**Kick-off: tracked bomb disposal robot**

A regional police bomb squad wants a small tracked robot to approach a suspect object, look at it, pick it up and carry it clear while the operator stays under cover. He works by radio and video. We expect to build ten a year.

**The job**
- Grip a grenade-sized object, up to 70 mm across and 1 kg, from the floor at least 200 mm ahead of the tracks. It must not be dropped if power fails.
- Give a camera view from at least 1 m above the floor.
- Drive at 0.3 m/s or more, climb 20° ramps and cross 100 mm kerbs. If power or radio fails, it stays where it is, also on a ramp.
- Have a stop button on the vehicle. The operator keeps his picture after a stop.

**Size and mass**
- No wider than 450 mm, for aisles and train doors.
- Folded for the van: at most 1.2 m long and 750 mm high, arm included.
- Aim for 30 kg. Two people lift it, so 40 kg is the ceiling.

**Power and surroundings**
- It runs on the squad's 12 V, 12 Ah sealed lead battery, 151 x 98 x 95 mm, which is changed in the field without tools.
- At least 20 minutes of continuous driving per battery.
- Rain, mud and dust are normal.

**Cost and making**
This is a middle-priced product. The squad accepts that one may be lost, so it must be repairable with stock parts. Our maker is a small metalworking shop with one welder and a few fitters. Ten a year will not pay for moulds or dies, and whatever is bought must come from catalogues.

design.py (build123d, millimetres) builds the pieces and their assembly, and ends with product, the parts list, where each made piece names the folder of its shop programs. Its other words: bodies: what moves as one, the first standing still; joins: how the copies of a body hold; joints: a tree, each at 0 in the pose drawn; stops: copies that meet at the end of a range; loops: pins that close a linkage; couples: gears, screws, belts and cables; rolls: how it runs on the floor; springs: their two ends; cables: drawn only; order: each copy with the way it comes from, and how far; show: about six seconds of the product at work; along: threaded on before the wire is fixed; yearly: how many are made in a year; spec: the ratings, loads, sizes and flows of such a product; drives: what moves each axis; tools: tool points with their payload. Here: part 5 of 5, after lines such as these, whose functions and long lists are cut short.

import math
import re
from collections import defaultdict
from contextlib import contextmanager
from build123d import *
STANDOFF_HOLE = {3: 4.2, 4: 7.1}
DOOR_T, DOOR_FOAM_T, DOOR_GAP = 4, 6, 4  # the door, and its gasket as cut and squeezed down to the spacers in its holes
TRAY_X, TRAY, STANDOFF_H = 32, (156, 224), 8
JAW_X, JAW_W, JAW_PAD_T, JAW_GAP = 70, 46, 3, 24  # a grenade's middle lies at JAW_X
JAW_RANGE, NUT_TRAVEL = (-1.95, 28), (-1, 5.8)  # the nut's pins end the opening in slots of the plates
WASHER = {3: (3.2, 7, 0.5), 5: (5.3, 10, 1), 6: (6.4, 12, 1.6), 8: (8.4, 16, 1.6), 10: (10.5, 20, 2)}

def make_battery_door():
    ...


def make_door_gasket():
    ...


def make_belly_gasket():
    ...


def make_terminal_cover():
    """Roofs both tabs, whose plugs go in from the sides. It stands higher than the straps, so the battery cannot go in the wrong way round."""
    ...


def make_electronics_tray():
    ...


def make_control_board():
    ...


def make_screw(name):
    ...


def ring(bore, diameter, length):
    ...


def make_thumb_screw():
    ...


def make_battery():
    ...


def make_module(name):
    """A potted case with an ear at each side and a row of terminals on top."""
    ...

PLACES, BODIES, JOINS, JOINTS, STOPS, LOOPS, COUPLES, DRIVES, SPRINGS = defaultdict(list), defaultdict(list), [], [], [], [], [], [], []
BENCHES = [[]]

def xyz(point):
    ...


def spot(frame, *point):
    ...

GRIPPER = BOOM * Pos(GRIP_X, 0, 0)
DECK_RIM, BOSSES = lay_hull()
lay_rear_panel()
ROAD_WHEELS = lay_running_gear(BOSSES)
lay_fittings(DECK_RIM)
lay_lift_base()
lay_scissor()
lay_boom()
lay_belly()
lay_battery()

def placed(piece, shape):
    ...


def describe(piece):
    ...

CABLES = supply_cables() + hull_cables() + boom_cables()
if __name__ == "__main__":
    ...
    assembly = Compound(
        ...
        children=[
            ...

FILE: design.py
            *placed("Belly gasket", make_belly_gasket()),  # Belly gasket
            *placed("Electronics tray", make_electronics_tray()),  # Electronics tray
            *placed("Standoff M3x8", ring(3, STANDOFF_HOLE[3], STANDOFF_H)),  # Standoff M3x8
            *placed("Control board", make_control_board()),  # Control board
            *placed("Cap screw M3x6", make_screw("ISO4762 M3x6")),  # Cap screw M3x6
            *placed("Track driver", make_module("Track driver")),  # Track driver
            *placed("Contactor", make_module("Contactor")),  # Contactor
            *placed("Lift driver", make_module("Lift driver")),  # Lift driver
            *placed("Radio receiver", make_module("Radio receiver")),  # Radio receiver
            *placed("Video transmitter", make_module("Video transmitter")),  # Video transmitter
            *placed("Cap screw M4x8", make_screw("ISO4762 M4x8")),  # Cap screw M4x8
            *placed("Button screw M5x8", make_screw("ISO7380 M5x8")),  # Button screw M5x8
            *placed("Battery", make_battery()),  # Battery
            *placed("Terminal cover", make_terminal_cover()),  # Terminal cover
            *placed("Battery door", make_battery_door()),  # Battery door
            *placed("Door gasket", make_door_gasket()),  # Door gasket
            *placed("Door spacer", ring(*WASHER[5][:2], DOOR_GAP)),  # Door spacer
            *placed("Thumb screw", make_thumb_screw()),  # Thumb screw
        ]
    )

product = {
    "name": "Tracked bomb disposal robot",
    "yearly": 10,
    "pieces": {piece: describe(piece) for piece in PLACES},
    "bodies": dict(BODIES),
    "joins": JOINS,
    "joints": JOINTS,
    "stops": STOPS,
    "loops": LOOPS,
    "couples": COUPLES,
    "springs": SPRINGS,
    "rolls": {"along": [1, 0, 0], "wheels": [[name, halves[1]] for name, halves in ROAD_WHEELS], "driven_by": ROAD_WHEELS[0][0]},
    "drives": DRIVES,
    "tools": [{"on": "Gripper head-1", "at": xyz(spot(GRIPPER, JAW_X, 0, 0)), "payload_kg": 1}],
    # 12 V, 40 A: battery, breaker, main switch, contactor, then the track driver and the lift's and the arm's fuses. The stop button opens the contactor's coil.
    # 12 V, 3 A, ahead of the contactor: control fuse, then coil, controller, lamp, video transmitter and, through it, both cameras. Video and positions outlast a stop.
    # 5 V, 1 A from the board's converter: encoders, potentiometer, reed switches and servo. The receiver has the controller's own 5 V.
    # Charging socket: a 7.5 A fuse of its own, on the battery's side of the breaker. The controller measures the battery's voltage, and shows it in the video.
    # Track motors, 7 A each and limited to 20 A: track driver, by four-core cables of 2.5 mm2; the board commands it by a serial lead.
    # Their worms do not lock, so each motor has a spring brake, 25 N m at the sprocket, which the driver's brake output lifts with 0.5 A. The arm's screws lock themselves.
    # Lift motor, 3.5 A: a 7.5 A fuse and the lift driver, which ramps it and limits it to 5.3 A at the bottom of the lift and 1.8 A at the top, as the board sets it, by the cable through the middle front gland. Both limit sensors stop that driver directly.
    # The lift's encoder and the lamp share that cable, and go on from the driver's terminals to two inputs and a transistor on the board.
    # Three bridges on the board share the arm's 7.5 A fuse. Their leads, and all others on the boom, pass the trunk's plug on the deck and branch in the tail cap.
    # Actuator, 2 A and limited to 2.4 A, with its potentiometer: bridge 1 and an analogue input, by the coupler on the yoke.
    # Boom motor, limited to 1.9 A, with its encoder: bridge 2 and two inputs, by a plug in the tail cap. Its two reed switches: two inputs, by a coupler on that motor.
    # Grip motor, 0.6 A and limited to 0.85 A, with its encoder: bridge 3 and two inputs, by the grey cable, the six-core coiled lead and the gripper's plug. The jaws home on their open stop, against the rear thrust bearing.
    # Tilt servo, 0.7 A at most: a pulse output, by the other coupler on the boom's motor. Camera choice: an output, by the video transmitter's lead.
    # Leads between tray and hull are 200 mm longer than drawn, so that the belly plate can be lowered
    "cables": CABLES,
    "order": BENCHES[0],
    "show": [
        {"move": {"right track": 360, "left track": 360, "jaws": JAW_RANGE[1]}, "seconds": 1.2},
        {"move": {"lift": -25, "boom pitch": 12, "telescope": 230, "camera tilt": 20}, "seconds": 1.5},
        {"move": {"boom pitch": 20}, "seconds": 0.6},
        {"move": {"jaws": 14}, "seconds": 0.5},
        {"move": {"boom pitch": 0}, "seconds": 0.7},
        {"move": {"lift": 60, "telescope": 0, "camera tilt": -20}, "seconds": 1.7},
    ],
    "spec": {"grams": 30000, "volts": 12},
}
